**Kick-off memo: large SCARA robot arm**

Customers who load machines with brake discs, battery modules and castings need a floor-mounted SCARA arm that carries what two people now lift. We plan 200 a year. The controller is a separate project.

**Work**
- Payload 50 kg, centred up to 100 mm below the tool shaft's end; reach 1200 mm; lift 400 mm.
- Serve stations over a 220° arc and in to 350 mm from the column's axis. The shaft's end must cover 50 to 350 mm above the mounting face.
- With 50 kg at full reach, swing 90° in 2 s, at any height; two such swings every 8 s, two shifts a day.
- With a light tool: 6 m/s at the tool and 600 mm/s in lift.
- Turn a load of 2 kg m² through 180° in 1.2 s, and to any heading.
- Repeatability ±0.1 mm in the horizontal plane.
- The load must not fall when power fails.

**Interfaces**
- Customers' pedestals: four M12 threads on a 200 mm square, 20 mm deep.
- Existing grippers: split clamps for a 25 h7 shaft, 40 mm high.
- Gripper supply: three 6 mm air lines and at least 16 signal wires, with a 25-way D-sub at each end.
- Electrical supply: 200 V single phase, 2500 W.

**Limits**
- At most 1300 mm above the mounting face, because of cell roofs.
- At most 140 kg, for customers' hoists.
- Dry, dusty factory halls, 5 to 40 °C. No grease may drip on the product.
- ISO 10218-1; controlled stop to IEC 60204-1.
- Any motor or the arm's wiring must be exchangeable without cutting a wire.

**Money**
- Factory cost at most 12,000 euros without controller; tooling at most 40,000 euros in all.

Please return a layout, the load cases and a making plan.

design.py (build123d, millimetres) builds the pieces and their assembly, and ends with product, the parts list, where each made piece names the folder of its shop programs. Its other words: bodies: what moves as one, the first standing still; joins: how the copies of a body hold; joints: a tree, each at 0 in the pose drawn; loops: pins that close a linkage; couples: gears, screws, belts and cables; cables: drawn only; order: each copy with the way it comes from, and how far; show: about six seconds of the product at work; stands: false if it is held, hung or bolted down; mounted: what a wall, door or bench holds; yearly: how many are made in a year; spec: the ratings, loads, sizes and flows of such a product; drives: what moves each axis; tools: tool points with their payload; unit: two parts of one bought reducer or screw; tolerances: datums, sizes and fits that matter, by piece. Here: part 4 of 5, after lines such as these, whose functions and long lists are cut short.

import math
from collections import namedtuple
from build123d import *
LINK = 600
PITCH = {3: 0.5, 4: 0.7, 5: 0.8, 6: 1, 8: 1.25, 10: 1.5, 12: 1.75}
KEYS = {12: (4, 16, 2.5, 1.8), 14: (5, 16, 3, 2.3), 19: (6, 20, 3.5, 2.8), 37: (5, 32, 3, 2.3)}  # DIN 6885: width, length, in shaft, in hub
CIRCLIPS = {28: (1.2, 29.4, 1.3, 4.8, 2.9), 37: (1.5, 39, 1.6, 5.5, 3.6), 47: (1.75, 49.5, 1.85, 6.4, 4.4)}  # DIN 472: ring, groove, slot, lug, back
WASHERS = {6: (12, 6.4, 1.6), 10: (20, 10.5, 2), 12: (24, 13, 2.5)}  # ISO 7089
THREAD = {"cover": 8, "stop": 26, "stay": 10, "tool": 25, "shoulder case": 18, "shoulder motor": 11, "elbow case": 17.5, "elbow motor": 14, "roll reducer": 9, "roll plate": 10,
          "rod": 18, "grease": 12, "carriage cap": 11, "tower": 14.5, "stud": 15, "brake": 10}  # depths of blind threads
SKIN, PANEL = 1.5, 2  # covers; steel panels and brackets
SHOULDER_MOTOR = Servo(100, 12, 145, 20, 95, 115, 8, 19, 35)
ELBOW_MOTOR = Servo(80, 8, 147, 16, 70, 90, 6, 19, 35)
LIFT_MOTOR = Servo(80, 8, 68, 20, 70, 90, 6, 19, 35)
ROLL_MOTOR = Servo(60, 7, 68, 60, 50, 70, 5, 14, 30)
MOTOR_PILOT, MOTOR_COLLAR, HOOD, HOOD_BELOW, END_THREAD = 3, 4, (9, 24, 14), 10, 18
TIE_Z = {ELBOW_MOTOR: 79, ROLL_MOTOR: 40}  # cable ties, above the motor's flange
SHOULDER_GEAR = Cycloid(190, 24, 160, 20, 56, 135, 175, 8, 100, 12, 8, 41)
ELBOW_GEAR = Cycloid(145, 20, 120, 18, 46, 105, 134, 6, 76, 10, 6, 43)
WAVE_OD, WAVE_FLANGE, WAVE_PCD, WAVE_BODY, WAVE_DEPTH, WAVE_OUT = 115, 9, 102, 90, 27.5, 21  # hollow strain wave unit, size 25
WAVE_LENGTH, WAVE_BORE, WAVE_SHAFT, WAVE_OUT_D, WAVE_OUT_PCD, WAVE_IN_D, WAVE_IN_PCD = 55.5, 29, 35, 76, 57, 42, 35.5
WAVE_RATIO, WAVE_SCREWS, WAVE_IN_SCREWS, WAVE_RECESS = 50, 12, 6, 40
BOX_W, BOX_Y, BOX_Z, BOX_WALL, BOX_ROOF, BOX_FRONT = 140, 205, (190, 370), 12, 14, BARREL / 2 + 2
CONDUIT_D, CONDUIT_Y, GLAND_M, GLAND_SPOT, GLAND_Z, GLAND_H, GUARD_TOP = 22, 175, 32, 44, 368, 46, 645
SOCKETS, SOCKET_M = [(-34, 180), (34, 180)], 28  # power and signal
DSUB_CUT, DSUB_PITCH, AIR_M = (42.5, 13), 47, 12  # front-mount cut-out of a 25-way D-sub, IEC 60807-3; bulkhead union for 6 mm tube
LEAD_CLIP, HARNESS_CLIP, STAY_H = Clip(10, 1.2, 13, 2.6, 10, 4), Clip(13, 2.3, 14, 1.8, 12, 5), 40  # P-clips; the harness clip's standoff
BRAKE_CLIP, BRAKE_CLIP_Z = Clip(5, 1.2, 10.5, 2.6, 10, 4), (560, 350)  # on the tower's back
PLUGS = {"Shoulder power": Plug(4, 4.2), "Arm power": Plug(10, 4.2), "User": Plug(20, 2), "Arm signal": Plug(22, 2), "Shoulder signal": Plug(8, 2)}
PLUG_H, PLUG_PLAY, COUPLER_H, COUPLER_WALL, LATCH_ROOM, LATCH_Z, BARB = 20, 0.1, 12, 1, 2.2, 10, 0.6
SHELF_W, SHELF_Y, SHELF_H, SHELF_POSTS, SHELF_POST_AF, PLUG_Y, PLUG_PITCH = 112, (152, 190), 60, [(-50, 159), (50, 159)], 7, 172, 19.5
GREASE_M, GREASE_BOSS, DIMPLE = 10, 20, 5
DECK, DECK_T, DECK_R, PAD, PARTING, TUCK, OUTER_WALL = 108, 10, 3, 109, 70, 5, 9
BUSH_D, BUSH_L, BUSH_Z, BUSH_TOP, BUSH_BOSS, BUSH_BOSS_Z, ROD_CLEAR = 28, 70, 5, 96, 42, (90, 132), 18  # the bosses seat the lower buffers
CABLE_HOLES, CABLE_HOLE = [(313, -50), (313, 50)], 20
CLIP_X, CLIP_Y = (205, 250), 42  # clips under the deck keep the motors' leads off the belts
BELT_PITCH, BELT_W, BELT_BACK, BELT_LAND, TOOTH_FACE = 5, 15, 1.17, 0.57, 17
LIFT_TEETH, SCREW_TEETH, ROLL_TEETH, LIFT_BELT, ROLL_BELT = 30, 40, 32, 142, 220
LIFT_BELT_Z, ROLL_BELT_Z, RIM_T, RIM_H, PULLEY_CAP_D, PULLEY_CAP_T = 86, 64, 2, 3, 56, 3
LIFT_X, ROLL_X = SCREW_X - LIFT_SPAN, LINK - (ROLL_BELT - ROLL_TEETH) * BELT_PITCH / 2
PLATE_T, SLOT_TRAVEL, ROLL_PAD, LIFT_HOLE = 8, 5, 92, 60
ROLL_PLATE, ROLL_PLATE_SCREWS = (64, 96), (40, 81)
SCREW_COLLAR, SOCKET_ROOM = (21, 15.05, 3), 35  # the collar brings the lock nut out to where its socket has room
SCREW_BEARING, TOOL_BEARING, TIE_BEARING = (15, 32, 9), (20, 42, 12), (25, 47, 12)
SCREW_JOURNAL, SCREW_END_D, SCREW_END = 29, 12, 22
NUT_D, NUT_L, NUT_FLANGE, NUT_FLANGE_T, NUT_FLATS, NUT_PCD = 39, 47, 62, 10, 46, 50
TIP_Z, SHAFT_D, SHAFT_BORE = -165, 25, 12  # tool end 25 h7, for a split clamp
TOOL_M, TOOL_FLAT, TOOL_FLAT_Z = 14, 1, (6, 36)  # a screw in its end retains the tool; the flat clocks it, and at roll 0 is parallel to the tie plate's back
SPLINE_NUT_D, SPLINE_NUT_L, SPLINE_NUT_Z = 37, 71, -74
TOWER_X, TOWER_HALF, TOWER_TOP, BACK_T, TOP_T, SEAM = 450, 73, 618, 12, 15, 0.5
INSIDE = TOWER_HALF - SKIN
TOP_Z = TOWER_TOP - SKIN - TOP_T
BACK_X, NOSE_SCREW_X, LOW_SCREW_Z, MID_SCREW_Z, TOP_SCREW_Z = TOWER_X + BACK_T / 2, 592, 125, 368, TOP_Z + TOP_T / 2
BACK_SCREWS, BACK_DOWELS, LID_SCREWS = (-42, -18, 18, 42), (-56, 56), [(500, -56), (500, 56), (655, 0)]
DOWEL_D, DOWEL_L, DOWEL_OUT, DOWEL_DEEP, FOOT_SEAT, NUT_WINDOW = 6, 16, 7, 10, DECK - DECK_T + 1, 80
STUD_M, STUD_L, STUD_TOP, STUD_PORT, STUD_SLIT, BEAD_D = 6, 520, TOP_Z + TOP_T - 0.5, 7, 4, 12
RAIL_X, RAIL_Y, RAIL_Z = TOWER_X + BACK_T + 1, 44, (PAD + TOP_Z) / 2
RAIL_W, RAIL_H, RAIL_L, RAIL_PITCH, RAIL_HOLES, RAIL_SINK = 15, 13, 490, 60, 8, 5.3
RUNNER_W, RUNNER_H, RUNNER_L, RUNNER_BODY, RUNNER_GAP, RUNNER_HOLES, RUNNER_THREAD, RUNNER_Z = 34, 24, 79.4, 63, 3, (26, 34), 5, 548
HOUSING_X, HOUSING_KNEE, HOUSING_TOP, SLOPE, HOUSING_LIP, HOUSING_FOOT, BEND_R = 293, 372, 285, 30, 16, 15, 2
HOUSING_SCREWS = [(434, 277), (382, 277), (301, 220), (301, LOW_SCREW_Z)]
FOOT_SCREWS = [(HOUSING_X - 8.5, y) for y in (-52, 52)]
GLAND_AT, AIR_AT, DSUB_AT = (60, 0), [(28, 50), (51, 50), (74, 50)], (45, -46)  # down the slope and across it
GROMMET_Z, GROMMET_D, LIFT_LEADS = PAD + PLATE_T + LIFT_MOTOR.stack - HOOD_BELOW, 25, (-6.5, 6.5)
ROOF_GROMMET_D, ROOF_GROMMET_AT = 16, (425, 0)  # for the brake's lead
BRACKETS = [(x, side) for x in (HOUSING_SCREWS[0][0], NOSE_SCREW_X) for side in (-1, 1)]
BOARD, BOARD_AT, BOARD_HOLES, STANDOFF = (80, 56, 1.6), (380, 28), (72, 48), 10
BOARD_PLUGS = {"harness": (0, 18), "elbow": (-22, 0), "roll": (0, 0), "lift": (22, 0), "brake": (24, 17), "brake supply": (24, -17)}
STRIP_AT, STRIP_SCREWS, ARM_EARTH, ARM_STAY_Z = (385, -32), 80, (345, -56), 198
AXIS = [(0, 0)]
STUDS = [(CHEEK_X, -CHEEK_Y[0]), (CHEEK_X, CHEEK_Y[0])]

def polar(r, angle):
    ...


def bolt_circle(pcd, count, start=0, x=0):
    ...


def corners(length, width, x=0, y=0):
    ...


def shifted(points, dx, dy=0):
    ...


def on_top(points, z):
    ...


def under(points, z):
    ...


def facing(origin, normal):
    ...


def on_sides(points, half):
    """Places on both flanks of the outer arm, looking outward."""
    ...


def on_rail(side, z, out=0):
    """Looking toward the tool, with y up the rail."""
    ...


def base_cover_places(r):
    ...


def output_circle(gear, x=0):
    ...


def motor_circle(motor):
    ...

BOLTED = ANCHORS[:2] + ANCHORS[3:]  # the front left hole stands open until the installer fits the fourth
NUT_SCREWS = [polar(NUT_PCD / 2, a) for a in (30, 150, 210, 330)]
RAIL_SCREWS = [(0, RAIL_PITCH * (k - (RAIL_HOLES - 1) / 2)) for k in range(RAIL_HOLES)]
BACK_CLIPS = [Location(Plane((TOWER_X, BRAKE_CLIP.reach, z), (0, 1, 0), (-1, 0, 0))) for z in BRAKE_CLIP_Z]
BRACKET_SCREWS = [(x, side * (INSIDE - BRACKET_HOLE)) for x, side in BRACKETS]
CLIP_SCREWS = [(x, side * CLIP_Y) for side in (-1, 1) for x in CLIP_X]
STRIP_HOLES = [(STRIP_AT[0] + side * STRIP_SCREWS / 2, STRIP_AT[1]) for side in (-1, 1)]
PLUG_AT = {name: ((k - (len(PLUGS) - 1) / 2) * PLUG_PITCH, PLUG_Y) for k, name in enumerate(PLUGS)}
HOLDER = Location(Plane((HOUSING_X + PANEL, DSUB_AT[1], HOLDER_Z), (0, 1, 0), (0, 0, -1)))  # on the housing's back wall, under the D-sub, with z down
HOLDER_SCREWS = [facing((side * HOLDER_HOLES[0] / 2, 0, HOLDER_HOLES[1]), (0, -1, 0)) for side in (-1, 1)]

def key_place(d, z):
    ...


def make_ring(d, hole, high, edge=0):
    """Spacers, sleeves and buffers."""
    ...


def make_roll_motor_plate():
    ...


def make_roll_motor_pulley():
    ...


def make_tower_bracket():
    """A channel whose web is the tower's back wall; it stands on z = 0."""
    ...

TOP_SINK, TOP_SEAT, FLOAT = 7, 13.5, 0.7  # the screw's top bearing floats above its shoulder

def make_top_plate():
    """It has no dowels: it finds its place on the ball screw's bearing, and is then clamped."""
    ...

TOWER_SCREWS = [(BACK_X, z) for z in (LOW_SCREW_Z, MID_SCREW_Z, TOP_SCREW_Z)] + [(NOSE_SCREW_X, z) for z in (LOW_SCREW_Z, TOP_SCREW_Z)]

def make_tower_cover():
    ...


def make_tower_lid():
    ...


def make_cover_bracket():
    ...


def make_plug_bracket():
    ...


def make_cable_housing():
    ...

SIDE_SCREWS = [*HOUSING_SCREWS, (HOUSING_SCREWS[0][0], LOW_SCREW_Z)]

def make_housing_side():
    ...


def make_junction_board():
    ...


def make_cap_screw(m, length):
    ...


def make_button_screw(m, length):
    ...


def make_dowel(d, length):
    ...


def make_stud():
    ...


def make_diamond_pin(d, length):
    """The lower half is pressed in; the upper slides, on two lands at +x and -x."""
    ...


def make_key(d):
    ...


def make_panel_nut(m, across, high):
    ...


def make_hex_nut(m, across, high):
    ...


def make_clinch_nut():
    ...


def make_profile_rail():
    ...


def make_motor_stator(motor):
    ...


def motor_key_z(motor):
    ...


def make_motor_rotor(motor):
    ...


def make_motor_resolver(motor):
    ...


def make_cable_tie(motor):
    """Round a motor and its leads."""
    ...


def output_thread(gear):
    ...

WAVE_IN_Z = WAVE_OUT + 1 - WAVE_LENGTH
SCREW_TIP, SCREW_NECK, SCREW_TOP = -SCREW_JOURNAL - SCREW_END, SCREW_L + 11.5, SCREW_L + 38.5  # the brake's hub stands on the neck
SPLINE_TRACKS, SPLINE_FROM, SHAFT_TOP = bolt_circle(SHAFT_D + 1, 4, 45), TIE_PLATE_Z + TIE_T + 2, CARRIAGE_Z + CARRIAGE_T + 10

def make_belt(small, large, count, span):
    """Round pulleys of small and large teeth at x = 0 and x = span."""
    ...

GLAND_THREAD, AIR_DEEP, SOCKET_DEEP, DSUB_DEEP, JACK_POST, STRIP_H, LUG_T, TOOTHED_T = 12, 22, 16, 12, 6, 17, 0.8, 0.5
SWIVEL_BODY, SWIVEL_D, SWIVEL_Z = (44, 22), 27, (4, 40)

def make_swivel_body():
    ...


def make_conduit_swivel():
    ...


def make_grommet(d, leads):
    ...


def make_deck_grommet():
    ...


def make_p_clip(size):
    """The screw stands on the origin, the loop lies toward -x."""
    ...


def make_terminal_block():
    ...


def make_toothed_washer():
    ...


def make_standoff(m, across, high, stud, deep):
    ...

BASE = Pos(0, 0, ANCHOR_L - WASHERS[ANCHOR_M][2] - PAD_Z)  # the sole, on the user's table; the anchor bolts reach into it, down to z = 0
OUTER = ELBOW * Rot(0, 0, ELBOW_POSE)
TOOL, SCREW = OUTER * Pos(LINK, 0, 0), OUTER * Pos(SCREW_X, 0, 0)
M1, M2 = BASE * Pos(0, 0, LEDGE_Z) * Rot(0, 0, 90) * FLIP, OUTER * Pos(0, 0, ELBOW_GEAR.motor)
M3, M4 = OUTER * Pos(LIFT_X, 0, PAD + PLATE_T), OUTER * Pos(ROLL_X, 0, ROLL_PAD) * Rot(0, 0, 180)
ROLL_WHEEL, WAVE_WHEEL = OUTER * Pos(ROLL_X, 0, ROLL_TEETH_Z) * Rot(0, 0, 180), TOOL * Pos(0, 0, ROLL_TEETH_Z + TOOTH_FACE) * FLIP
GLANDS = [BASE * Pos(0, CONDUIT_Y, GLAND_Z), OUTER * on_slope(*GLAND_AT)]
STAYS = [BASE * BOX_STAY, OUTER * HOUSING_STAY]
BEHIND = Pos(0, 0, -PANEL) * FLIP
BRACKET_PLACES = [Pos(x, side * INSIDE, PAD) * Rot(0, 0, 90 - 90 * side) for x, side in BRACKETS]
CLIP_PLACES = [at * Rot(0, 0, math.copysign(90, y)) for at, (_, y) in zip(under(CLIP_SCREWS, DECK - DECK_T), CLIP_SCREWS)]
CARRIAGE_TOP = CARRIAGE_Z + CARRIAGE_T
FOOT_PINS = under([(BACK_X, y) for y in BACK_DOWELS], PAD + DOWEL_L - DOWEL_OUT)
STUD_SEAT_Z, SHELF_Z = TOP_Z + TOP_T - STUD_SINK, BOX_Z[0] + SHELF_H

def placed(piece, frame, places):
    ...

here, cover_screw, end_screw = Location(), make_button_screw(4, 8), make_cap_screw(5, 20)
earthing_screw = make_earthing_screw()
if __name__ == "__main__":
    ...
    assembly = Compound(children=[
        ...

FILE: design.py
        OUTER * Pos(ROLL_X, 0, ROLL_BELT_Z - BELT_W / 2) * make_belt(ROLL_TEETH, ROLL_TEETH, ROLL_BELT, LINK - ROLL_X),  # Roll belt-1
        ROLL_WHEEL * make_roll_motor_pulley(),  # Roll motor pulley-1
        M4 * Pos(0, 0, -PLATE_T) * make_roll_motor_plate(),  # Roll motor plate-1
        *placed(make_cap_screw(5, 16), M4, under(corners(*ROLL_PLATE_SCREWS), -PLATE_T)),  # Roll plate screw
        M4 * make_motor_stator(ROLL_MOTOR),  # Roll motor stator-1
        M4 * make_motor_rotor(ROLL_MOTOR),  # Roll motor rotor-1
        M4 * make_motor_resolver(ROLL_MOTOR),  # Roll resolver-1
        *placed(make_cap_screw(5, 16), M4, on_top(motor_circle(ROLL_MOTOR), ROLL_MOTOR.flange)),  # Roll motor screw
        M4 * key_place(ROLL_MOTOR.shaft, motor_key_z(ROLL_MOTOR)) * make_key(ROLL_MOTOR.shaft),  # Roll motor key-1
        M4 * Pos(0, 0, TIE_Z[ROLL_MOTOR]) * make_cable_tie(ROLL_MOTOR),  # Roll cable tie-1
        # tower
        OUTER * Pos(BACK_X, 0, PAD) * make_tower_bracket(),  # Tower bracket-1
        OUTER * FOOT_PINS[0] * make_dowel(DOWEL_D, DOWEL_L),  # Tower dowel-1
        OUTER * FOOT_PINS[1] * make_diamond_pin(DOWEL_D, DOWEL_L),  # Tower diamond pin-1
        *placed(make_profile_rail(), OUTER, [on_rail(side, RAIL_Z) for side in (-1, 1)]),  # Profile rail
        *placed(make_cap_screw(4, 14), OUTER, [on_rail(side, RAIL_Z, RAIL_H - RAIL_SINK) * Pos(*at) for side in (-1, 1) for at in RAIL_SCREWS]),  # Rail screw
        *placed(make_cap_screw(6, 20), OUTER, under([(BACK_X, y) for y in BACK_SCREWS], FOOT_SEAT)),  # Tower foot screw
        OUTER * Pos(0, 0, TOP_Z) * make_top_plate(),  # Top plate-1
        *placed(make_cap_screw(6, 20), OUTER, on_top([(BACK_X, y) for y in BACK_SCREWS], TOP_Z + TOP_T - TOP_SINK)),  # Top plate screw
        *placed(make_stud(), OUTER, on_top(STUDS, STUD_TOP)),  # Tower stud, thread lock
        *placed(make_ring(*WASHERS[STUD_M]), OUTER, on_top(STUDS, STUD_SEAT_Z)),  # Tower stud washer
        *placed(make_hex_nut(STUD_M, 10, 5.2), OUTER, on_top(STUDS, STUD_SEAT_Z + WASHERS[STUD_M][2])),  # Tower stud nut
        *placed(make_cover_bracket(), OUTER, BRACKET_PLACES),  # Cover bracket
        *placed(make_clinch_nut(), OUTER, [at * facing((0, -PANEL, LOW_SCREW_Z - PAD), (0, -1, 0)) for at in BRACKET_PLACES]),  # Bracket clinch nut
        *placed(cover_screw, OUTER, on_top(BRACKET_SCREWS, PAD + PANEL)),  # Bracket screw
        OUTER * Pos(0, 0, PAD + SEAM) * make_tower_cover(),  # Tower cover-1
        *placed(cover_screw, OUTER, on_sides(TOWER_SCREWS, TOWER_HALF)),  # Tower cover screw
        OUTER * Pos(0, 0, TOWER_TOP - SKIN) * make_tower_lid(),  # Tower lid-1
        *placed(cover_screw, OUTER, on_top(LID_SCREWS, TOWER_TOP)),  # Lid screw, thread lock
        # cable housing
        OUTER * make_cable_housing(),  # Cable housing-1
        *placed(make_clinch_nut(), OUTER, [at * BEHIND for at in on_sides(HOUSING_SCREWS, INSIDE)]),  # Housing clinch nut
        *placed(make_toothed_washer(), OUTER, on_top(FOOT_SCREWS, PAD + PANEL)),  # Housing earth washer
        *placed(cover_screw, OUTER, on_top(FOOT_SCREWS, PAD + PANEL + TOOTHED_T)),  # Housing screw
        *placed(make_housing_side(), OUTER, [Pos(0, y, 0) * Rot(90, 0, 0) for y in (-INSIDE, TOWER_HALF)]),  # Housing side
        *placed(earthing_screw, OUTER, on_sides(SIDE_SCREWS, TOWER_HALF)),  # Housing side screw
        GLANDS[1] * make_swivel_body(),  # Arm conduit fitting-1
        GLANDS[1] * make_conduit_swivel(),  # Conduit swivel-1
        STAYS[1] * BEHIND * make_hex_nut(HARNESS_CLIP.m, 8, 4.7),  # Harness stay nut-1
        GLANDS[1] * BEHIND * make_panel_nut(GLAND_M, 36, 4),  # Conduit nut-1

        OUTER * HOLDER * make_plug_bracket(),  # Plug bracket-1
        *placed(make_clinch_nut(), OUTER, [HOLDER * at * BEHIND for at in HOLDER_SCREWS]),  # Plug bracket clinch nut
        *placed(cover_screw, OUTER, [HOLDER * at * Pos(0, 0, PANEL) for at in HOLDER_SCREWS]),  # Plug bracket screw
        OUTER * Pos(HOUSING_X, 0, GROMMET_Z) * Rot(0, -90, 0) * make_grommet(GROMMET_D, LIFT_LEADS),  # Grommet-1
        OUTER * Pos(*ROOF_GROMMET_AT, HOUSING_TOP) * make_grommet(ROOF_GROMMET_D, [0]),  # Roof grommet-1
        *placed(make_deck_grommet(), OUTER, on_top(CABLE_HOLES, DECK)),  # Deck grommet
        *placed(make_p_clip(LEAD_CLIP), OUTER, CLIP_PLACES),  # Cable clip
        *placed(cover_screw, OUTER, under(CLIP_SCREWS, DECK - DECK_T - LEAD_CLIP.grip)),  # Clip screw
        *placed(make_p_clip(BRAKE_CLIP), OUTER, BACK_CLIPS),  # Brake clip
        *placed(cover_screw, OUTER, [at * Pos(0, 0, BRAKE_CLIP.grip) for at in BACK_CLIPS]),  # Brake clip screw
        *placed(make_standoff(3, 5.5, STANDOFF, 6, 6), OUTER, on_top(corners(*BOARD_HOLES, *BOARD_AT), DECK)),  # Board standoff
        OUTER * Pos(*BOARD_AT, DECK + STANDOFF) * make_junction_board(),  # Junction board-1
        *placed(make_button_screw(3, 6), OUTER, on_top(corners(*BOARD_HOLES, *BOARD_AT), DECK + STANDOFF + BOARD[2])),  # Board screw
        OUTER * Pos(*STRIP_AT, DECK) * make_terminal_block(),  # Motor terminal block-1
        *placed(make_cap_screw(3, 25), OUTER, on_top(STRIP_HOLES, DECK + STRIP_H)),  # Terminal block screw
    ])


# ---- The product
def n(name, last=1, first=1):
    """Copies first to last of a piece."""
    return [f"{name}-{k}" for k in range(first, last + 1)]


def one(*names):
    return [name if name[-1].isdigit() or name[0] == "@" else name + "-1" for name in names]


def spot(frame, x=0, y=0, z=0):
    return [round(v, 3) for v in (frame * Pos(x, y, z)).position]


def way(frame, x=0, y=0, z=0):
    return [round(v, 4) for v in ((frame * Pos(x, y, z)).position - frame.position).normalized()]


def thread(male, d, pitch, z0, z1, points=AXIS):
    return [{"male": male, "d": d, "pitch": pitch, "from": [x, y, z0], "to": [x, y, z1]} for x, y in points]


def made(material, finish, *names):
    return {name: {"folder": name.lower().replace(" ", "_"), "material": material, "finish": finish} for name in names}


def screws(standard, finish, *names):
    return {name: {"bought": standard, "finish": finish} for name in names}


def unit(name, material, finish, grams, threads=(), **more):
    return {"bought": name, "material": material, "finish": finish, "grams": grams, **({"threads": threads} if threads else {}), **more}


def servo(axis, motor, name, grams):
    return {f"{axis} motor stator": unit(name, "aluminium and electrical steel", "black paint", round(grams * 0.68)),
            f"{axis} motor rotor": unit(name, "steel", "bright steel", round(grams * 0.25), thread(False, 5, 0.8, -motor.reach, END_THREAD - motor.reach)),
            f"{axis} resolver": unit(name, "aluminium", "black paint", round(grams * 0.07))}


def cycloid(axis, gear, name, case, output):
    tapped_holes = thread(False, gear.out_m, PITCH[gear.out_m], gear.high, gear.high - output_thread(gear), output_circle(gear))
    return {f"{axis} reducer case": unit(name, "alloy steel", "grey steel", case), f"{axis} reducer output": unit(name, "alloy steel", "bright steel", output, tapped_holes),
            f"{axis} input gear": unit(name, "case-hardened steel", "bright steel", 170)}


def bearing(place, name, grams):
    return {f"{place} bearing {ring} ring": unit(name, "bearing steel", "bright steel", round(grams * share)) for ring, share in (("inner", 0.3), ("outer", 0.7))}


def circlip(d, grams):
    return unit(f"bore circlip DIN 472 {d} x {CIRCLIPS[d][0]}, groove {CIRCLIPS[d][1]} x {CIRCLIPS[d][2]}", "spring steel", "blackened spring steel", grams, flexible=True)


def key(d, grams):
    return unit(f"parallel key DIN6885 A {KEYS[d][0]} x {KEYS[d][0]} x {KEYS[d][1]}, steel C45", "steel C45", "bright steel", grams)


def panel_nut(m, pitch, across, high, grams):
    return unit(f"hex lock nut M{m}x{pitch}, {across} across flats, {high} high", "brass", "nickel", grams, thread(False, m, pitch, 0, high))


def connector(name, plug):
    rating = "600 V 13 A" if "power" in name else "125 V 3 A"
    return {f"{name} {part}": unit(f"wire-to-wire connector, {kind}, keyed and latching, {plug.poles} poles, {plug.pitch} mm pitch, {rating}", "PA66", "white plastic", round(share * plug.poles * plug.pitch ** 2, 1))
            for part, kind, share in (("coupler", "snap-in panel receptacle", 0.06), ("plug", "cable plug", 0.04))}


def put(copies, side=(0, 0, 1), travel=60):
    return {"put": one(*copies), "from": list(side), "travel": travel}


def steer(copies, frame, *moves):
    """Several straight moves, from the place outward."""
    return {"put": one(*copies), "path": [[round(b - a, 2) for a, b in zip(spot(frame), spot(frame, *move))] for move in moves]}


def motor_parts(axis):
    return [f"{axis} motor stator", f"{axis} motor rotor", f"{axis} resolver"]


def bearing_rings(place, k=1):
    return [f"{place} bearing inner ring-{k}", f"{place} bearing outer ring-{k}"]


def lead(d, finish, *runs):
    """A cable; each run is a body, its frame and (point, direction) pairs in that frame."""
    return {"d": d, "finish": finish, "through": [[body, spot(frame, *at), way(frame, *to)] for body, frame, *points in runs for at, to in points]}


WHITE, BLACK, ZINC = "#eceef0 paint", "blackened steel", "zinc steel"
BELOW, ABOVE, REAR, AHEAD = (0, 0, -1), (0, 0, 1), (0, 1, 0), (1, 0, 0)
FORWARD, FLANKS, OFF_SLOPE, INTO_SLOPE = way(OUTER, x=1), [way(OUTER, y=-1), way(OUTER, y=1)], way(GLANDS[1], z=1), way(GLANDS[1], z=-1)
WAVE_UNIT = "strain wave reducer, hollow unit 25, 50 to 1, 39 N m, bore 29"
BALL_SCREW = "ball screw and nut 20 x 20, thread 474 long, 11.1 kN, flange tapped M5"
BALL_SPLINE = "ball spline 25, hollow shaft 751 long with long keyed nut 37 x 71, 284 N m, tilting moment 171 N m"
PROFILE_RAIL = "profile rail and carriage 15, low and long, 490 long, 17.2 kN, pitching moment 296 N m"
BONDED_SEAL = "bonded seal M5, 5.7 x 9 x 1, nitrile, 400 bar"
LIFT_BRAKE = "spring-applied brake 4 N m, 24 V, enclosed, with flange and keyed hub, bore 12"
SWIVEL_FITTING = "conduit fitting M32x1.5 for 22 mm conduit, swivelling"
GUARDED_FITTING = "conduit fitting M32x1.5 for 22 mm conduit, with spring guard"
COLOURS, EARTH_PARTS = ("black", "red", "blue"), ("lock washer", "lug", "screw")
AIR_UNIONS = [f"Air union {colour}" for colour in COLOURS]

pieces = {
    **made("cast iron", WHITE, "Base"),
    **made("aluminium A356", WHITE, "Inner arm", "Outer arm"),
    **made("aluminium 5052-H32", WHITE, "Base cover", "Belt cover", "Nose cover", "Motor collar", "Tower cover", "Tower lid", "Housing side", "Shoulder cap", "Elbow cap"),
    **made("steel DC01", WHITE, "Connector panel", "Box hatch", "Cable housing"),
    **made("steel DC01", ZINC, "Cover bracket", "Plug shelf", "Plug bracket"),
    **made("mild steel S235", ZINC, "Pulley flange", "Screw pulley flange", "Carriage cap"),
    **made("mild steel S235", BLACK, "Lift motor plate", "Roll motor plate"),
    **made("structural steel S355", BLACK, "Support cap"),
    **made("steel C45", BLACK, "Shoulder adapter", "Tool sleeve", "Screw support", "Carriage shoe"),
    **made("alloy steel 42CrMo4", BLACK, "Stop post", "Elbow stop post"),
    **made("aluminium 6061-T6", WHITE, "Tower bracket"),
    **made("aluminium 6061-T6", "aluminium", "Top plate", "Carriage", "Tie plate", "Bush spacer", "Lift motor pulley", "Screw pulley", "Roll motor pulley", "Reducer pulley"),
    **made("hardened shaft steel", "chrome", "Guide rod"),
    **made("TPU", "black rubber", "Stop buffer", "Elbow stop buffer", "Upper buffer", "Lower buffer"),
    **made("FR4", "green plastic", "Junction board"),
    **servo("Shoulder", SHOULDER_MOTOR, "AC servo motor 900 W, 2.86 N m, 3000 rpm (4500 at most), 200 V, with resolver", 4800),
    **servo("Elbow", ELBOW_MOTOR, "AC servo motor 800 W, 2.55 N m, 3000 rpm (4500 at most), 200 V, with resolver", 3500),
    **servo("Lift", LIFT_MOTOR, "AC servo motor 600 W, 1.91 N m, 3000 rpm, 200 V, with resolver", 2400),
    "Lift brake": unit(LIFT_BRAKE, "steel", "black paint", 700), "Lift brake flange": unit(LIFT_BRAKE, "steel", "grey steel", 200),
    "Lift brake rotor": unit(LIFT_BRAKE, "steel", "bright steel", 80),
    **servo("Roll", ROLL_MOTOR, "AC servo motor 400 W, 1.27 N m, 3000 rpm (5000 at most), 200 V, with resolver", 1600),
    **cycloid("Shoulder", SHOULDER_GEAR, "planetary cycloidal reducer, size 40, 81 to 1, 412 N m, main bearings for a tilting moment of 1666 N m", 3800, 5300),
    **cycloid("Elbow", ELBOW_GEAR, "planetary cycloidal reducer, size 20, 81 to 1, 167 N m, main bearings for a tilting moment of 882 N m", 1800, 2700),
    "Roll reducer housing": unit(WAVE_UNIT, "alloy steel", "grey steel", 1428),
    "Roll reducer output": unit(WAVE_UNIT, "bearing steel", "bright steel", 420, thread(False, 4, 0.7, WAVE_OUT, WAVE_OUT - 6, bolt_circle(WAVE_OUT_PCD, WAVE_SCREWS, 15))),
    "Roll wave generator": unit(WAVE_UNIT, "alloy steel", "bright steel", 200, thread(False, 3, 0.5, WAVE_IN_Z, WAVE_IN_Z + 4.5, bolt_circle(WAVE_IN_PCD, WAVE_IN_SCREWS))),
    "Ball screw": unit(BALL_SCREW, "bearing steel", "bright steel", 1174,
                       thread(True, 15, 1, -SCREW_JOURNAL, 1 - 2 * SCREW_BEARING[2] - SCREW_COLLAR[2]) + thread(False, 5, 0.8, SCREW_TIP, SCREW_TIP + END_THREAD)),
    "Ball nut": unit(BALL_SCREW, "bearing steel", "grey steel", 382, thread(False, 5, 0.8, 0, -NUT_FLANGE_T, NUT_SCREWS)),
    "Tool shaft": unit(BALL_SPLINE, "hardened steel", "bright steel", 2100, thread(True, 20, 1, SHAFT_TOP, CARRIAGE_TOP - 2) + thread(False, TOOL_M, 2, TIP_Z, TIP_Z + THREAD["tool"])),
    "Spline nut": unit(BALL_SPLINE, "bearing steel", "ground steel", 300),
    "Profile rail": unit(PROFILE_RAIL, "bearing steel", "ground steel", 640),
    "Runner": unit(PROFILE_RAIL, "bearing steel", "ground steel", 220, thread(False, 4, 0.7, RUNNER_H, RUNNER_H - RUNNER_THREAD, corners(*RUNNER_HOLES))),
    "Lift belt": unit("timing belt HTD 5M, 5 mm pitch, 15 wide, endless, 710 long, 142 teeth", "rubber", "black rubber", 36, flexible=True),
    "Roll belt": unit("timing belt HTD 5M, 5 mm pitch, 15 wide, endless, 1100 long, 220 teeth", "rubber", "black rubber", 56, flexible=True),
    "Linear ball bush": unit("linear ball bush 16 x 28 x 70, long, 1230 N", "bearing steel", "ground steel", 145),
    **bearing("Screw", "angular contact ball bearing 7002, 15 x 32 x 9", 32),
    **bearing("Top", "BEARING 6002", 30),
    **bearing("Carriage", "angular contact ball bearing 7004, 20 x 42 x 12", 68),
    **bearing("Tie", "BEARING 6005", 80),
    "Screw collar": unit("bearing spacer ring 15 x 21 x 3, hardened and ground", "hardened steel", "ground steel", 4),
    "Support shim": unit("shim ring 22 x 32 x 0.3, steel, DIN 988, thickness selected at assembly", "steel strip, cold rolled", "steel", 1),
    "Carriage shim": unit("shim ring 30 x 42 x 0.3, steel, DIN 988, thickness selected at assembly", "steel strip, cold rolled", "steel", 1.6),
    "Screw lock nut": unit("bearing lock nut M15x1, 25 x 7, self-locking", "steel C45", BLACK, 14, thread(False, 15, 1, 0, 7)),
    "Tool shaft lock nut": unit("bearing lock nut M20x1, 32 x 8, self-locking", "steel C45", BLACK, 26, thread(False, 20, 1, 0, 8)),
    "Bush circlip": circlip(BUSH_D, 1.8), "Spline nut circlip": circlip(SPLINE_NUT_D, 3.7), "Tie bearing circlip": circlip(TIE_BEARING[1], 6.5),
    "Top bearing circlip": unit("shaft circlip DIN 471 15 x 1, groove 14.3 x 1.1", "spring steel", "blackened spring steel", 0.7, flexible=True),
    "Motor key": key(19, 5.3), "Roll motor key": key(14, 2.9), "Screw key": key(12, 1.9), "Spline nut key": key(37, 6),
    "Shaft seal": unit("rotary shaft seal 30 x 47 x 7, type A, nbr", "rubber", "black rubber", 15.8),
    "Bonded seal ring": unit(BONDED_SEAL, "zinc steel", ZINC, 0.2), "Bonded seal lip": unit(BONDED_SEAL, "rubber", "black rubber", 0.02),
    "Shoulder O-ring": {"bought": "ORING 157x2", "material": "rubber NBR"}, "Elbow O-ring": {"bought": "ORING 117x2", "material": "rubber NBR"},
    "Output O-ring": {"bought": "ORING 50x2", "material": "rubber NBR"},
    "Grease plug": unit("headless plug with taper thread M10x1, 8 long, key 5", "mild steel S235", ZINC, 4.2, thread(True, GREASE_M, 1, 0, -8)),
    **screws("CLINCH M4", ZINC, "Bracket clinch nut", "Housing clinch nut", "Plug bracket clinch nut"),
    **screws("ISO4032 M4", ZINC, "Earth nut"), **screws("ISO4032 M5", ZINC, "Harness stay nut"),
    "Jack post": unit("hex spacer M3, 5 across flats, 6 high, threaded through", "brass", "nickel", 0.8, thread(False, 3, 0.5, 0, JACK_POST)),  # the user's plug locks into it
    **screws("ROD M6x520", ZINC, "Tower stud, thread lock"), **screws("ISO7089 M6", ZINC, "Tower stud washer"), **screws("ISO4032 M6", ZINC, "Tower stud nut"),
    "Tower dowel": {"bought": "ISO2338 6x16"},
    "Tower diamond pin": unit("diamond dowel pin 6 x 16, hardened and ground, with press-fit shank", "hardened steel", "ground steel", 2.9),
    **screws("ISO7089 M12", BLACK, "Anchor washer", "Shoulder output washer"),
    **screws("ISO7089 M10", BLACK, "Elbow output washer"),
    **screws("ISO4762 M12x40", BLACK, "Anchor bolt", "Shoulder output screw"),
    **screws("ISO4762 M12x35", BLACK, "Stop screw"),
    **screws("ISO4762 M10x35", BLACK, "Elbow output screw", "Elbow stop screw"),
    **screws("ISO4762 M8x80", BLACK, "Shoulder case screw"),
    **screws("ISO4762 M8x25", BLACK, "Rod top screw"),
    **screws("ISO4762 M8x20", BLACK, "Shoulder motor screw", "Rod end screw, thread lock"),
    **screws("ISO4762 M6x40", BLACK, "Shoe screw"),
    **screws("ISO4762 M6x35", BLACK, "Elbow case screw"),
    **screws("ISO4762 M6x20", BLACK, "Elbow motor screw", "Tower foot screw", "Top plate screw"),
    **screws("ISO4762 M6x14", ZINC, "Lift motor screw"),
    **screws("ISO4762 M5x60", BLACK, "Input gear screw, thread lock"),
    **screws("ISO10642 M5x35", BLACK, "Support screw"),
    **screws("ISO4762 M5x20", BLACK, "Pulley screw, thread lock"),
    **screws("ISO4762 M5x40", BLACK, "Ball nut screw"),
    **screws("ISO4762 M5x16", ZINC, "Lift plate screw", "Roll plate screw", "Roll motor screw"),
    **screws("ISO4762 M4x40", ZINC, "Lift brake screw"),
    **screws("ISO4762 M4x16", BLACK, "Sleeve screw", "Roll reducer screw"),
    **screws("ISO4762 M4x14", BLACK, "Rail screw"),
    **screws("ISO4762 M4x12", BLACK, "Carriage cap screw"),
    **screws("ISO4762 M4x8", BLACK, "Runner screw"),
    **screws("ISO7380 M5x10", ZINC, "Harness clip screw"),
    **screws("ISO4762 M3x25", ZINC, "Terminal block screw"),
    **screws("ISO4762 M3x20", BLACK, "Reducer pulley screw, thread lock"),
    **screws("ISO10642 M4x12", ZINC, "Shoulder cap screw", "Elbow cap screw"),
    **screws("ISO7380 M4x8", ZINC, "Panel screw", "Nose cover screw", "Bracket screw", "Tower cover screw", "Lid screw, thread lock", "Housing screw", "Earth screw", "Clip screw",
             "Shelf screw, thread lock", "Plug bracket screw", "Brake clip screw"),
    **{name: unit("button head screw M4 x 8 with captive toothed lock washer, for earthing", "steel", ZINC, 1.2, thread(True, 4, 0.7, 0, TOOTHED_T - 8))
       for name in ("Base cover screw", "Hatch screw", "Belt cover screw", "Collar screw", "Housing side screw")},  # these covers lie over 200 V wiring, and are bare round their holes
    **screws("ISO7380 M3x6", ZINC, "User socket screw", "Board screw"),
    "Base conduit fitting": unit(GUARDED_FITTING, "PA6", "black plastic", 45, thread(True, GLAND_M, 1.5, 0, -GLAND_THREAD)),
    "Conduit guard": unit(GUARDED_FITTING, "stainless spring steel", "stainless steel", 110),
    "Arm conduit fitting": unit(SWIVEL_FITTING, "PA6", "black plastic", 30, thread(True, GLAND_M, 1.5, 0, -GLAND_THREAD)),
    "Conduit swivel": unit(SWIVEL_FITTING, "PA6", "black plastic", 10),
    "Harness clip": unit("cushioned steel cable clamp for a 13 mm bundle, 12 wide, M5", "zinc steel", "zinc steel", 7.5),
    "Harness stay": unit("hex spacer M5, 40 high, with stud, brass", "brass", "brass", 18, thread(True, 5, 0.8, -1.2, -8) + thread(False, 5, 0.8, STAY_H, STAY_H - 10)),
    "Conduit nut": panel_nut(GLAND_M, 1.5, 36, 4, 12), "Socket nut": panel_nut(SOCKET_M, 1.5, 34, 4, 12), "Air union nut": panel_nut(AIR_M, 1, 14, 3, 1.4),
    **{name: unit("bulkhead push-in union for 6 mm tube, M12x1", "PBT and brass", f"{colour} plastic", 12, thread(True, AIR_M, 1, 0, -12)) for name, colour in zip(AIR_UNIONS, COLOURS)},
    "Power socket": unit("circular panel connector M28x1.5, keyed, 18 poles, 250 V 20 A", "aluminium", "nickel", 60, thread(True, SOCKET_M, 1.5, 0, -10)),
    "Signal socket": unit("circular panel connector M28x1.5, keyed, 30 poles, 60 V 3 A", "aluminium", "nickel", 60, thread(True, SOCKET_M, 1.5, 0, -10)),
    "User socket": unit("D-sub connector, 25 poles, female, 30 V 1.5 A", "steel and PBT", "nickel", 14),
    **{piece: entry for name, plug in PLUGS.items() for piece, entry in connector(name, plug).items()},
    "Shelf standoff": unit("hexagon standoff M4 x 60, female-female, 7 across flats, brass", "brass", "brass", 20,
                           thread(False, 4, 0.7, 0, THREAD["stay"]) + thread(False, 4, 0.7, SHELF_H, SHELF_H - THREAD["stay"])),
    "Motor terminal block": unit("plug-in terminal block, 12 poles, top entry, 4 mm2, 450 V, 32 A", "PA6", "grey plastic", 70),
    "Earth lug": unit("tubular cable lug, 4.3 hole, 2.5 mm2, tinned", "copper", "tin", 1),
    **{name: unit("toothed lock washer DIN 6797 A 4.3", "spring steel", ZINC, 0.1) for name in ("Earth lock washer", "Housing earth washer")},
    "Cable clip": unit("nylon P-clip 10 mm, 10 wide, M4, black", "pa6", "black plastic", 0.85, flexible=True),
    "Deck grommet": unit("split rubber grommet for a 20 hole in a 10 mm wall, bore 15", "rubber", "black rubber", 2),
    "Grommet": unit("split rubber grommet for a 25 hole in 2 mm sheet, two cables of 5", "rubber", "black rubber", 4),
    "Roof grommet": unit("split rubber grommet for a 16 hole in 2 mm sheet, one cable of 5", "rubber", "black rubber", 2),
    "Brake clip": unit("nylon P-clip 5 mm, 10 wide, M4, black", "pa6", "black plastic", 0.6, flexible=True),
    "Board standoff": unit("board spacer M3, 10 high, with stud, brass", "brass", "brass", 2.2, thread(True, 3, 0.5, -0.75, -6) + thread(False, 3, 0.5, STANDOFF, STANDOFF - 6)),
    "Elbow cable tie": unit("cable tie 4.8 x 370, nylon, 220 N", "pa66", "black plastic", 2.5, flexible=True),
    "Roll cable tie": unit("cable tie 4.8 x 300, nylon, 220 N", "pa66", "black plastic", 2, flexible=True),
}

bodies = {
    "base": ["Base-1"],
    "shoulder rotor": one("Shoulder motor rotor", "Motor key-1", "Shoulder input gear", "Bonded seal ring-1", "Bonded seal lip-1", "Input gear screw, thread lock-1"),
    "inner arm": [*one("Inner arm", "Shoulder reducer output", "Elbow reducer output", "Shoulder cap", "Elbow cap", "Stop post-3", "Stop screw-3"),
                  *n("Elbow stop post", 2), *n("Elbow stop screw", 2), *n("Elbow stop buffer", 2),
                  *n("Shoulder output washer", 8), *n("Shoulder output screw", 8), *n("Elbow output washer", 6), *n("Elbow output screw", 6),
                  *n("Output O-ring", 2), *n("Grease plug", 2), *n("Shoulder cap screw", 6), *n("Elbow cap screw", 6)],
    "elbow rotor": one("Elbow motor rotor", "Motor key-2", "Elbow input gear", "Bonded seal ring-2", "Bonded seal lip-2", "Input gear screw, thread lock-2"),
    "outer arm": [*one("Outer arm", "Elbow reducer case", "Elbow O-ring", "Shaft seal-2", "Elbow motor stator", "Elbow resolver", "Elbow cable tie", "Grease plug-4", "Belt cover", "Nose cover",
                       "Lift motor plate", "Lift motor stator", "Lift brake", "Lift brake flange", "Lift resolver", "Lift belt", "Screw support", "Support cap", "Top bearing outer ring",
                       "Roll reducer housing", "Roll belt", "Roll motor plate", "Roll motor stator", "Roll resolver", "Roll cable tie", "Tower bracket", "Top plate", "Tower cover", "Tower lid",
                       "Cable housing", "Arm conduit fitting", "Conduit nut", "Grommet", "Roof grommet", "Junction board", "Motor terminal block", "User socket-2", "Earth lug-2", "Earth lock washer-2", "Earth screw-2",
                       "Harness stay-2", "Harness stay nut", "Harness clip-2", "Harness clip screw-2", "Tower dowel", "Tower diamond pin", "Support shim", "Plug bracket", "User coupler-2", "User plug-2"),
                  *[name + "-2" for name in AIR_UNIONS], *n("Air union nut", 6, 4), *n("User socket screw", 4, 3), *n("Jack post", 4, 3),
                  *[copy for name, count in (("Elbow case screw", 16), ("Elbow motor screw", 4), ("Belt cover screw", 8), ("Nose cover screw", 4), ("Collar screw", 4), ("Linear ball bush", 2), ("Bush spacer", 2),
                                             ("Bush circlip", 2), ("Lift plate screw", 4), ("Lift motor screw", 4), ("Support screw", 4), ("Screw bearing outer ring", 2), ("Roll reducer screw", 12),
                                             ("Roll plate screw", 4), ("Roll motor screw", 4), ("Motor collar", 2), ("Tower foot screw", 4), ("Top plate screw", 4), ("Cover bracket", 4),
                                             ("Bracket screw", 4), ("Tower cover screw", 10), ("Lid screw, thread lock", 3), ("Housing screw", 2), ("Housing side", 2), ("Housing side screw", 10),
                                             ("Bracket clinch nut", 4), ("Housing clinch nut", 8), ("Housing earth washer", 2), ("Deck grommet", 2), ("Cable clip", 4), ("Clip screw", 4),
                                             ("Tower stud, thread lock", 2), ("Tower stud washer", 2), ("Tower stud nut", 2), ("Plug bracket clinch nut", 2), ("Plug bracket screw", 2),
                                             ("Board standoff", 4), ("Board screw", 4), ("Terminal block screw", 2), ("Lift brake screw", 3), ("Brake clip", 2), ("Brake clip screw", 2), ("Profile rail", 2), ("Rail screw", 2 * RAIL_HOLES)) for copy in n(name, count)]],
    "conduit swivel": ["Conduit swivel-1"],
    "lift rotor": one("Lift motor rotor", "Motor key-3", "Lift motor pulley", "Pulley flange-1", "Pulley screw, thread lock-1"),
    "ball screw": [*one("Ball screw", "Screw key", "Screw key-2", "Lift brake rotor", "Screw pulley", "Screw pulley flange", "Pulley screw, thread lock-2", "Screw collar", "Screw lock nut", "Top bearing inner ring", "Top bearing circlip"), *n("Screw bearing inner ring", 2)],
    "quill": [*one("Carriage", "Ball nut", "Carriage shim", "Carriage cap", "Tie plate", "Tie bearing outer ring", "Tie bearing circlip"), *n("Ball nut screw", 4), *n("Carriage cap screw", 4),
              *n("Runner", 2), *n("Carriage shoe", 2), *n("Runner screw", 8), *n("Shoe screw", 4),
              *[copy for name in ("Carriage bearing outer ring", "Guide rod", "Rod top screw", "Rod end screw, thread lock", "Upper buffer", "Lower buffer") for copy in n(name, 2)]],
    "roll rotor": one("Roll motor rotor", "Roll motor key", "Roll motor pulley", "Pulley flange-2", "Pulley screw, thread lock-3"),
    "wave generator": [*one("Roll wave generator", "Reducer pulley"), *n("Reducer pulley screw, thread lock", 6)],
    "sleeve": [*one("Tool sleeve", "Roll reducer output", "Spline nut", "Spline nut key"), *n("Spline nut circlip", 2), *n("Sleeve screw", 12)],
    "tool shaft": [*one("Tool shaft", "Tool shaft lock nut", "Tie bearing inner ring"), *n("Carriage bearing inner ring", 2)],  # the tie bearing is a slip fit; the carriage alone holds the shaft up
}

order = [
    put(["Base"]),  # bolted down first: the arms would tip it
    *[steer([f"Anchor {part}-{k + 1}"], BASE, (0, 0, 50), (x, y, 0)) for k, (x, y) in enumerate(BOLTED) for part in ("washer", "bolt")],
    *[put(n(name, 2)) for name in ("Stop post", "Stop screw", "Stop buffer")],
    {"group": "shoulder motor", "steps": [put(motor_parts("Shoulder")), put(["Motor key-1"], way(M1, x=1), 20)]},
    {"group": "shoulder drive", "steps": [put(["Shoulder adapter"]), put(["Shaft seal-1"]), put(["Grease plug-3"], BELOW), put(["@shoulder motor"], BELOW), put(n("Shoulder motor screw", 4), BELOW, 190)]},
    put(["@shoulder drive"], travel=260),
    # each input gear is delivered with its reducer, but is keyed and screwed to its motor first, and turned into mesh as the reducer goes on
    {"group": "shoulder reducer", "steps": [put(["Shoulder reducer case", "Shoulder reducer output", "Shoulder input gear"]), put(["Shoulder O-ring"], BELOW), put(["Output O-ring-1"])]},
    put(["@shoulder reducer"], travel=110), put(["Bonded seal ring-1", "Bonded seal lip-1"], travel=30), put(["Input gear screw, thread lock-1"], travel=90), put(n("Shoulder case screw", 16), travel=130),
    {"group": "inner arm", "steps": [put(["Inner arm"]), put(["Stop post-3"], BELOW), put(["Stop screw-3"], BELOW), *[put(n(f"Elbow stop {part}", 2)) for part in ("post", "screw", "buffer")]]},
    put(["@inner arm"], travel=80), *[put(n(f"Shoulder output {part}", 8), travel=160) for part in ("washer", "screw")], put(["Grease plug-1"], travel=130),
    put(["Shoulder cap"]), put(n("Shoulder cap screw", 6)),
    {"group": "spline", "steps": [put(["Tool shaft", "Spline nut"]), put(["Spline nut key"], way(TOOL, x=1), 20), put(["Tool sleeve"], BELOW, 190),
                                  put(["Spline nut circlip-1"], BELOW, 110), put(["Spline nut circlip-2"], travel=620)]},
    {"group": "screw support", "steps": [put(["Screw support"]), put(bearing_rings("Screw", 2)), put(bearing_rings("Screw", 1)), put(["Support shim"])]},
    {"group": "ball screw", "steps": [put(["Ball screw", "Ball nut"]), put(["Support cap"], BELOW, 80), put(["@screw support"], BELOW, 80), put(["Screw collar"], BELOW), put(["Screw lock nut"], BELOW),
                                      put(["Screw key"], way(SCREW, x=1), 15)]},
    {"group": "carriage", "steps": [
        put(["Carriage"]), put(bearing_rings("Carriage", 1)), put(bearing_rings("Carriage", 2)), put(["Carriage shim"]), put(["Carriage cap"]), put(n("Carriage cap screw", 4)),
        put(n("Guide rod", 2), BELOW), put(n("Rod top screw", 2)), put(n("Upper buffer", 2)), put(n("Lower buffer", 2), BELOW, 670)]},
    {"group": "tie plate", "steps": [put(["Tie plate"]), put(bearing_rings("Tie")), put(["Tie bearing circlip"])]},
    {"group": "lift motor", "steps": [put(motor_parts("Lift")), put(["Motor key-3"], way(M3, x=1), 20), put(["Lift motor plate"], BELOW), put(n("Lift motor screw", 4), travel=130),
                                      put(["Lift motor pulley"], BELOW), put(["Pulley flange-1"], BELOW), put(["Pulley screw, thread lock-1"], BELOW)]},
    {"group": "roll motor", "steps": [put(motor_parts("Roll")), put(["Roll motor key"], way(M4, x=1), 20), put(["Roll motor plate"], BELOW), put(n("Roll motor screw", 4), travel=145),
                                      put(["Roll motor pulley"], BELOW), put(["Pulley flange-2"], BELOW), put(["Pulley screw, thread lock-3"], BELOW)]},
    {"group": "elbow motor", "steps": [put(motor_parts("Elbow")), put(["Motor key-2"], way(M2, x=1), 20)]},
    {"group": "elbow reducer", "steps": [put(["Elbow reducer case", "Elbow reducer output", "Elbow input gear"]), put(["Elbow O-ring"]), put(["Output O-ring-2"], BELOW)]},
    *[{"group": f"runner {k}", "steps": [put([f"Runner-{k}"]), put([f"Carriage shoe-{k}"], FORWARD), put(n("Runner screw", 4 * k, 4 * k - 3), FORWARD)]} for k in (1, 2)],
    {"group": "tower bracket", "steps": [
        put(["Tower bracket"]), put(["Tower dowel-1", "Tower diamond pin-1"], BELOW), put(n("Profile rail", 2), FORWARD), put(n("Rail screw", 2 * RAIL_HOLES), FORWARD),
        *[put([f"@runner {k}"], travel=110) for k in (1, 2)]]},  # each runner slides onto its rail from the arbor that it comes on
    *[{"group": f"cover bracket {k + 1}", "steps": [put([f"Cover bracket-{k + 1}"]), put([f"Bracket clinch nut-{k + 1}"], way(OUTER, y=-side), 20)]} for k, (_, side) in enumerate(BRACKETS)],
    {"group": "outer arm", "steps": [
        put(["Outer arm"]), put(n("Bush spacer", 2), BELOW, 110), put(n("Linear ball bush", 2), BELOW, 90), put(n("Bush circlip", 2), BELOW),
        *[put([f"@cover bracket {k}"]) for k in (1, 2, 3, 4)], put(n("Bracket screw", 4)), put(n("Deck grommet", 2)),
        put(["Roll reducer housing", "Roll reducer output", "Roll wave generator"], BELOW, 80), put(n("Roll reducer screw", 12), BELOW),
        put(["Reducer pulley"], travel=100), put(n("Reducer pulley screw, thread lock", 6), travel=100),
        put(["@tower bracket"]), put(n("Tower foot screw", 4), BELOW, 130), put(n("Tower stud, thread lock", 2), travel=520),
        put(["@ball screw"], travel=540), steer(n("Support screw", 4), OUTER, (0, 0, 60), (220, 0, 0)),
        # the carriage is run to the bottom before its shoes and the ball nut are tightened, all from above, and to the top before the top plate is
        put(["@carriage"], travel=740), put(n("Shoe screw", 4)), put(n("Ball nut screw", 4), travel=80),
        put(["Top plate"]), put(bearing_rings("Top")), put(["Top bearing circlip"]), put(n("Top plate screw", 4)), put(n("Tower stud washer", 2)), put(n("Tower stud nut", 2)),
        *[steer([name], OUTER, (0, 0, -27), (-30, 0, 0), (0, 0, -100)) for name in ("Screw pulley", "Screw pulley flange")], put(["Pulley screw, thread lock-2"], BELOW, 110),
        # the brake covers the hexagon in the screw's end, so it follows the pulley
        put(["Screw key-2"], way(SCREW, x=1), 15), put(["Lift brake flange"]), put(["Lift brake rotor"]), put(["Lift brake"]), put(n("Lift brake screw", 3)),
        # the belts are endless: each is looped over its pulleys with its motor slid in, not threaded end first
        put(["@lift motor"], travel=170), {"put": ["Lift belt-1"], "in_place": "threaded"}, put(n("Lift plate screw", 4), travel=130),
        put(["@roll motor"], BELOW, 240), put(n("Roll plate screw", 4), BELOW, 120), {"put": ["Roll belt-1"], "in_place": "threaded"},
        # the tool shaft goes up through the roll belt's loop; to change that belt it is let down again, its lock nut reached through the top plate
        put(["@spline"], BELOW, 620), put(n("Sleeve screw", 12), BELOW, 180), put(["Nose cover"], BELOW, 180), put(n("Nose cover screw", 4), BELOW),
        put(["Tool shaft lock nut"]), put(["@tie plate"], BELOW, 80), put(n("Rod end screw, thread lock", 2), BELOW, 80),
        put(["Shaft seal-2"], BELOW), put(["Grease plug-4"], travel=80), put(["@elbow motor"], travel=120), put(n("Elbow motor screw", 4), travel=180),
        put(["@elbow reducer"], BELOW, 90), put(n("Elbow case screw", 16), BELOW), put(["Bonded seal ring-2", "Bonded seal lip-2"], BELOW, 30), put(["Input gear screw, thread lock-2"], BELOW, 80),
        *[steer(n("Cable clip", last, last - 1), OUTER, (0, inward, -62), (0, 0, -60)) for last, inward in ((2, LEAD_CLIP.reach), (4, -LEAD_CLIP.reach))], put(n("Clip screw", 4), BELOW, 120),
        put(["Belt cover"], BELOW), put(n("Belt cover screw", 8), BELOW)]},
    put(["@outer arm"], travel=100), *[put(n(f"Elbow output {part}", 6), BELOW, 130) for part in ("washer", "screw")], put(["Grease plug-2"], BELOW, 110),
    put(["Elbow cap"], BELOW), put(n("Elbow cap screw", 6), BELOW),
    put(n("Board standoff", 4)), put(["Junction board"]), put(n("Board screw", 4)), put(["Motor terminal block"]), put(n("Terminal block screw", 2)),
    *[put([f"Earth {part}-2"]) for part in EARTH_PARTS],
    {"group": "plug bracket", "steps": [put(["Plug bracket"]), put(n("Plug bracket clinch nut", 2), FORWARD), put(["User coupler-2"], travel=30)]},
    {"group": "cable housing", "steps": [
        put(["Cable housing"]), put(n("Housing clinch nut", 4), FLANKS[1], 20), put(n("Housing clinch nut", 8, 5), FLANKS[0], 20),
        put(["Arm conduit fitting", "Conduit swivel"], OFF_SLOPE), put(["Conduit nut"], INTO_SLOPE, 30),
        put([name + "-2" for name in AIR_UNIONS], OFF_SLOPE), put(n("Air union nut", 6, 4), INTO_SLOPE, 30),
        put(["User socket-2"], OFF_SLOPE), put(n("User socket screw", 4, 3), INTO_SLOPE, 30), put(n("Jack post", 4, 3), OFF_SLOPE), put(["Grommet"], way(OUTER, x=-1), 20), put(["Roof grommet"], travel=20),
        put(["Harness stay-2"], FORWARD), put(["Harness stay nut"], way(OUTER, x=-1), 20), put(["Harness clip-2"], FORWARD), put(["Harness clip screw-2"], FORWARD),
        put(["@plug bracket"], FORWARD, 170), put(n("Plug bracket screw", 2), way(OUTER, x=-1), 20)]},
    put(["@cable housing"], travel=520), put(n("Housing earth washer", 2), travel=40), put(n("Housing screw", 2), travel=40), steer(["User plug-2"], OUTER, (0, 0, -15), (0, -60, 0)),
    *[put(n(name, 2), way(OUTER, x=-1)) for name in ("Brake clip", "Brake clip screw")],
    *[put([f"Motor collar-{k + 1}"], side, 90) for k, side in enumerate(FLANKS)], put(n("Collar screw", 4), travel=130),
    {"put": ["Elbow cable tie-1"], "in_place": "tied"}, {"put": ["Roll cable tie-1"], "in_place": "tied"},
    {"group": "plug shelf", "steps": [put(["Plug shelf"]), put([f"{name} coupler" for name in PLUGS], BELOW, 30), put(n("Shelf standoff", 2), BELOW), put(n("Shelf screw, thread lock", 4, 3))]},
    {"group": "connector panel", "steps": [
        put(["Connector panel"]), put(["Power socket", "Signal socket", "User socket-1", *AIR_UNIONS], BELOW), put(n("Socket nut", 2) + n("Air union nut", 3)),
        put(n("User socket screw", 2)), put([*n("Jack post", 2), "Earth screw-1"], BELOW), *[put([f"Earth {part}-1"]) for part in ("lock washer", "lug", "nut")],
        put(["@plug shelf"]), put(n("Shelf screw, thread lock", 2), BELOW)]},
    *[put([f"Earth {part}-3"], REAR, 120) for part in EARTH_PARTS], *[put([f"Harness {part}-1"], REAR, 120) for part in ("stay", "clip", "clip screw")],
    put(["Base conduit fitting", "Conduit guard"]), put(["@connector panel"], BELOW, 90), put(n("Panel screw", 4), BELOW),
    steer([f"{name} plug" for name in PLUGS], BASE, (0, 0, 15), (0, 60, 0)), put(["Box hatch"], REAR), put(n("Hatch screw", 6), REAR),
    put(["Base cover"], (0, -1, 0), 150), *[put(n("Base cover screw", 2 * k + 2, 2 * k + 1), way(base_cover_places(1)[2 * k], z=1)) for k in (0, 1)],
    put(["Tower cover"], FORWARD, 240), put(["Tower lid"]), put(n("Lid screw, thread lock", 3)),
    *[put(copies, side) for k, side in enumerate(FLANKS)
      for copies in (n("Tower cover screw", 5 * k + 5, 5 * k + 1), [f"Housing side-{k + 1}"], n("Housing side screw", 5 * k + 5, 5 * k + 1))],
]

# Supply, all from the controller (single phase 200 to 230 V, 2.5 kVA), which holds the four drivers with their overload trips, the resolver converters and the stop circuit:
#   motor power, 200 V PWM, power socket: shoulder 5.6 A (17 A peak) straight to its motor; elbow 5 A (15), lift 3.8 A (11) and roll 2.8 A (8)
#     by the power harness, through the conduit, to the terminal block and on by each motor's lead
#   resolvers, 7 V 10 kHz, signal socket: shoulder straight; elbow, lift and roll by the signal harness to the junction board and on by each motor's lead.
#     Batteries in the controller keep them excited and count their turns while it is off; the count is set at the origin pins, the tool shaft's flat and the upper buffers
#   lift brake, 24 V 0.4 A, signal socket: by a pair of its own in the conduit to the junction board (fuse, suppressor, lamp) and on by the brake's lead
#   user lines: 20 wires from D-sub to D-sub, three 6 mm air tubes from union to union
#   plugs: each panel socket is wired to its couplers on the plug shelf; the shoulder motor's two leads and the harness's three plugs go in there. In the arm the harness
#     ends at the terminal block, at the junction board's plugs and at the user lines' coupler. So motor, harness and panel each come out without a wire being cut
#   earth: power socket to lugs on panel and base, and by the harness to one on the outer arm; from there through toothed washers to the covers
# A stop (category 1 of IEC 60204-1) brakes all four axes at peak torque, then cuts motor power and the brake's 24 V, so that the brake closes. If the supply fails,
# relays that drop out short each motor through resistors. The shoulder's and the elbow's posts end a jog or an origin run (250 mm/s at the tool, 3 J), not a swing at speed:
# the controller brakes ahead of its limits, the fence encloses the whole swing, and a post that was struck at speed is renewed. The listed speeds are for a light tool:
# the controller scales them by the payload, to 0.5 g up or down with 50 kg. Sideways its limit falls with the stroke, so that the spline nut carries 130 of its 171 N m
# at most: with 50 kg centred 100 below the tool's end, 1 g over the first 50 mm, 0.6 g at 200 and 0.4 g at 400.
# The conduit is the harnesses' sheath: they are laced bundles of thin-wall ETFE cores, 600 V, 150 C. Power, 6 across: 10 cores of 0.75 mm2, each 1.5. Resolvers, 6 across:
# 9 pairs of 0.14 mm2, each core 0.8, in one braid. User, 5 across: 20 of 0.2 mm2, each 0.9. Brake, 3 across: 2 of 0.34 mm2. A clip grips all four at each end.
MOUTH = bolt_circle(12.6, 6) + AXIS  # the members' places in a conduit fitting
BOARD_TOP, STRIP_TOP, LUG_END = DECK + STANDOFF + BOARD[2], DECK + STRIP_H, (18, 0, TOOTHED_T + 2.2)
ARCH = [("base", BASE, ((0, CONDUIT_Y, GLAND_Z + GLAND_H), ABOVE), ((0, CONDUIT_Y, GUARD_TOP + 15), ABOVE)),
        ("inner arm", BASE, ((-91, 131, 1018), (-0.58, -0.28, 0.76)), ((-380, -10, 1159), (-0.9, -0.44, 0))),
        ("outer arm", BASE, ((-716, -173, 1003), (-0.67, -0.32, -0.67))), ("conduit swivel", GLANDS[1], ((0, 0, SWIVEL_Z[1]), BELOW))]


BUNDLE = {"power": (6, -3, -1.7), "resolvers": (6, 3, -1.7), "user": (5, -1, 3.6), "brake": (3, 3.2, 3.2)}  # across, and where each lies in a harness clip


def in_clip(member, down):
    """Through a harness clip, along its y."""
    _, x, z = BUNDLE[member]
    return [((x - HARNESS_CLIP.reach, down * y, STAY_H + HARNESS_CLIP.wall + HARNESS_CLIP.d / 2 + z), (0, down, 0)) for y in (-8, 8)]


def off_panel(at, deep):
    return (*at, BOX_Z[0] - PANEL + deep), ABOVE


def off_plug(name, y=0):
    return (PLUG_AT[name][0], PLUG_Y + y, SHELF_Z + PLUG_H), ABOVE


def tail(d, finish, at, deep, name):
    """From a panel socket to a coupler."""
    return lead(d, finish, ("base", BASE, off_panel(at, deep), ((*PLUG_AT[name], SHELF_Z - COUPLER_H), ABOVE)))


def shoulder_lead(name):
    """From its plug over the shelf's edge, and through the passage to the motor."""
    x, y = PLUG_AT[name]
    return lead(6, "black rubber", ("base", BASE, *loop((x, y), (x, y - 40), SHELF_Z + PLUG_H, 1), ((0.75 * x, 110, 236), (-x / 100, -1, -0.4)), ((x / 6, *SHOULDER_HOOD), BELOW)))


def to_conduit(d, finish, k, *runs):
    return lead(d, finish, *runs, ("base", GLANDS[0], ((*MOUTH[k], -GLAND_THREAD), ABOVE)))


def base_harness(member, finish, k, start):
    return to_conduit(BUNDLE[member][0], finish, k, ("base", BASE, start), ("base", STAYS[0], *in_clip(member, -1)))


def arm_harness(member, finish, k, *runs):
    return lead(BUNDLE[member][0], finish, ("outer arm", GLANDS[1], ((*MOUTH[k], -GLAND_THREAD), BELOW)), ("outer arm", STAYS[1], *in_clip(member, -1)), *runs)


def loop(start, end, z, up):
    """Points of a half circle that stands on z."""
    dx, dy = end[0] - start[0], end[1] - start[1]
    span = math.hypot(dx, dy)
    return [((start[0] + dx * (1 - c) / 2, start[1] + dy * (1 - c) / 2, z + up * span * s / 2), (dx * s, dy * s, up * span * c)) for c, s in (polar(1, a) for a in range(0, 181, 45))]


def to_fitting(d, finish, k, at, deep):
    (x0, y0), x1, y1 = MOUTH[k], GLAND_AT[0] - at[0], at[1]
    return lead(d, finish, ("outer arm", GLANDS[1], ((x0, y0, -GLAND_THREAD), BELOW), *loop((x0, y0), (x1, y1), -deep - 4, -1), ((x1, y1, -deep), ABOVE)))

def on_board(plug):
    return (*shifted([BOARD_PLUGS[plug]], *BOARD_AT)[0], BOARD_TOP), BELOW


def on_strip(x, side):
    return (STRIP_AT[0] + x, STRIP_AT[1] + 6 * side, STRIP_TOP), BELOW


def under_deck(start, side, lane, end):
    """From a motor through the clips under the deck, and up into the housing; lane is 1 beside the wall and -1 beside the belts."""
    y, z = side * (CLIP_Y + LEAD_CLIP.reach + 2.5 * lane), DECK - DECK_T - LEAD_CLIP.wall - LEAD_CLIP.d / 2
    (x0, y0), ((x1, y1, _), _) = (CABLE_HOLES[0][0], side * (CABLE_HOLES[1][1] + 3 * lane)), end
    return lead(5, "black rubber", ("outer arm", OUTER, *start, ((150, y, 76), (1, 0, 0.4)), *[((x, y, z), AHEAD) for x in (CLIP_X[0] - 8, CLIP_X[1] + 8)], ((x0 - 20, y0, 80), AHEAD),
                                    ((x0, y0, 100), ABOVE), *loop((x0, y0), (x1, y1), 132, 1), end))
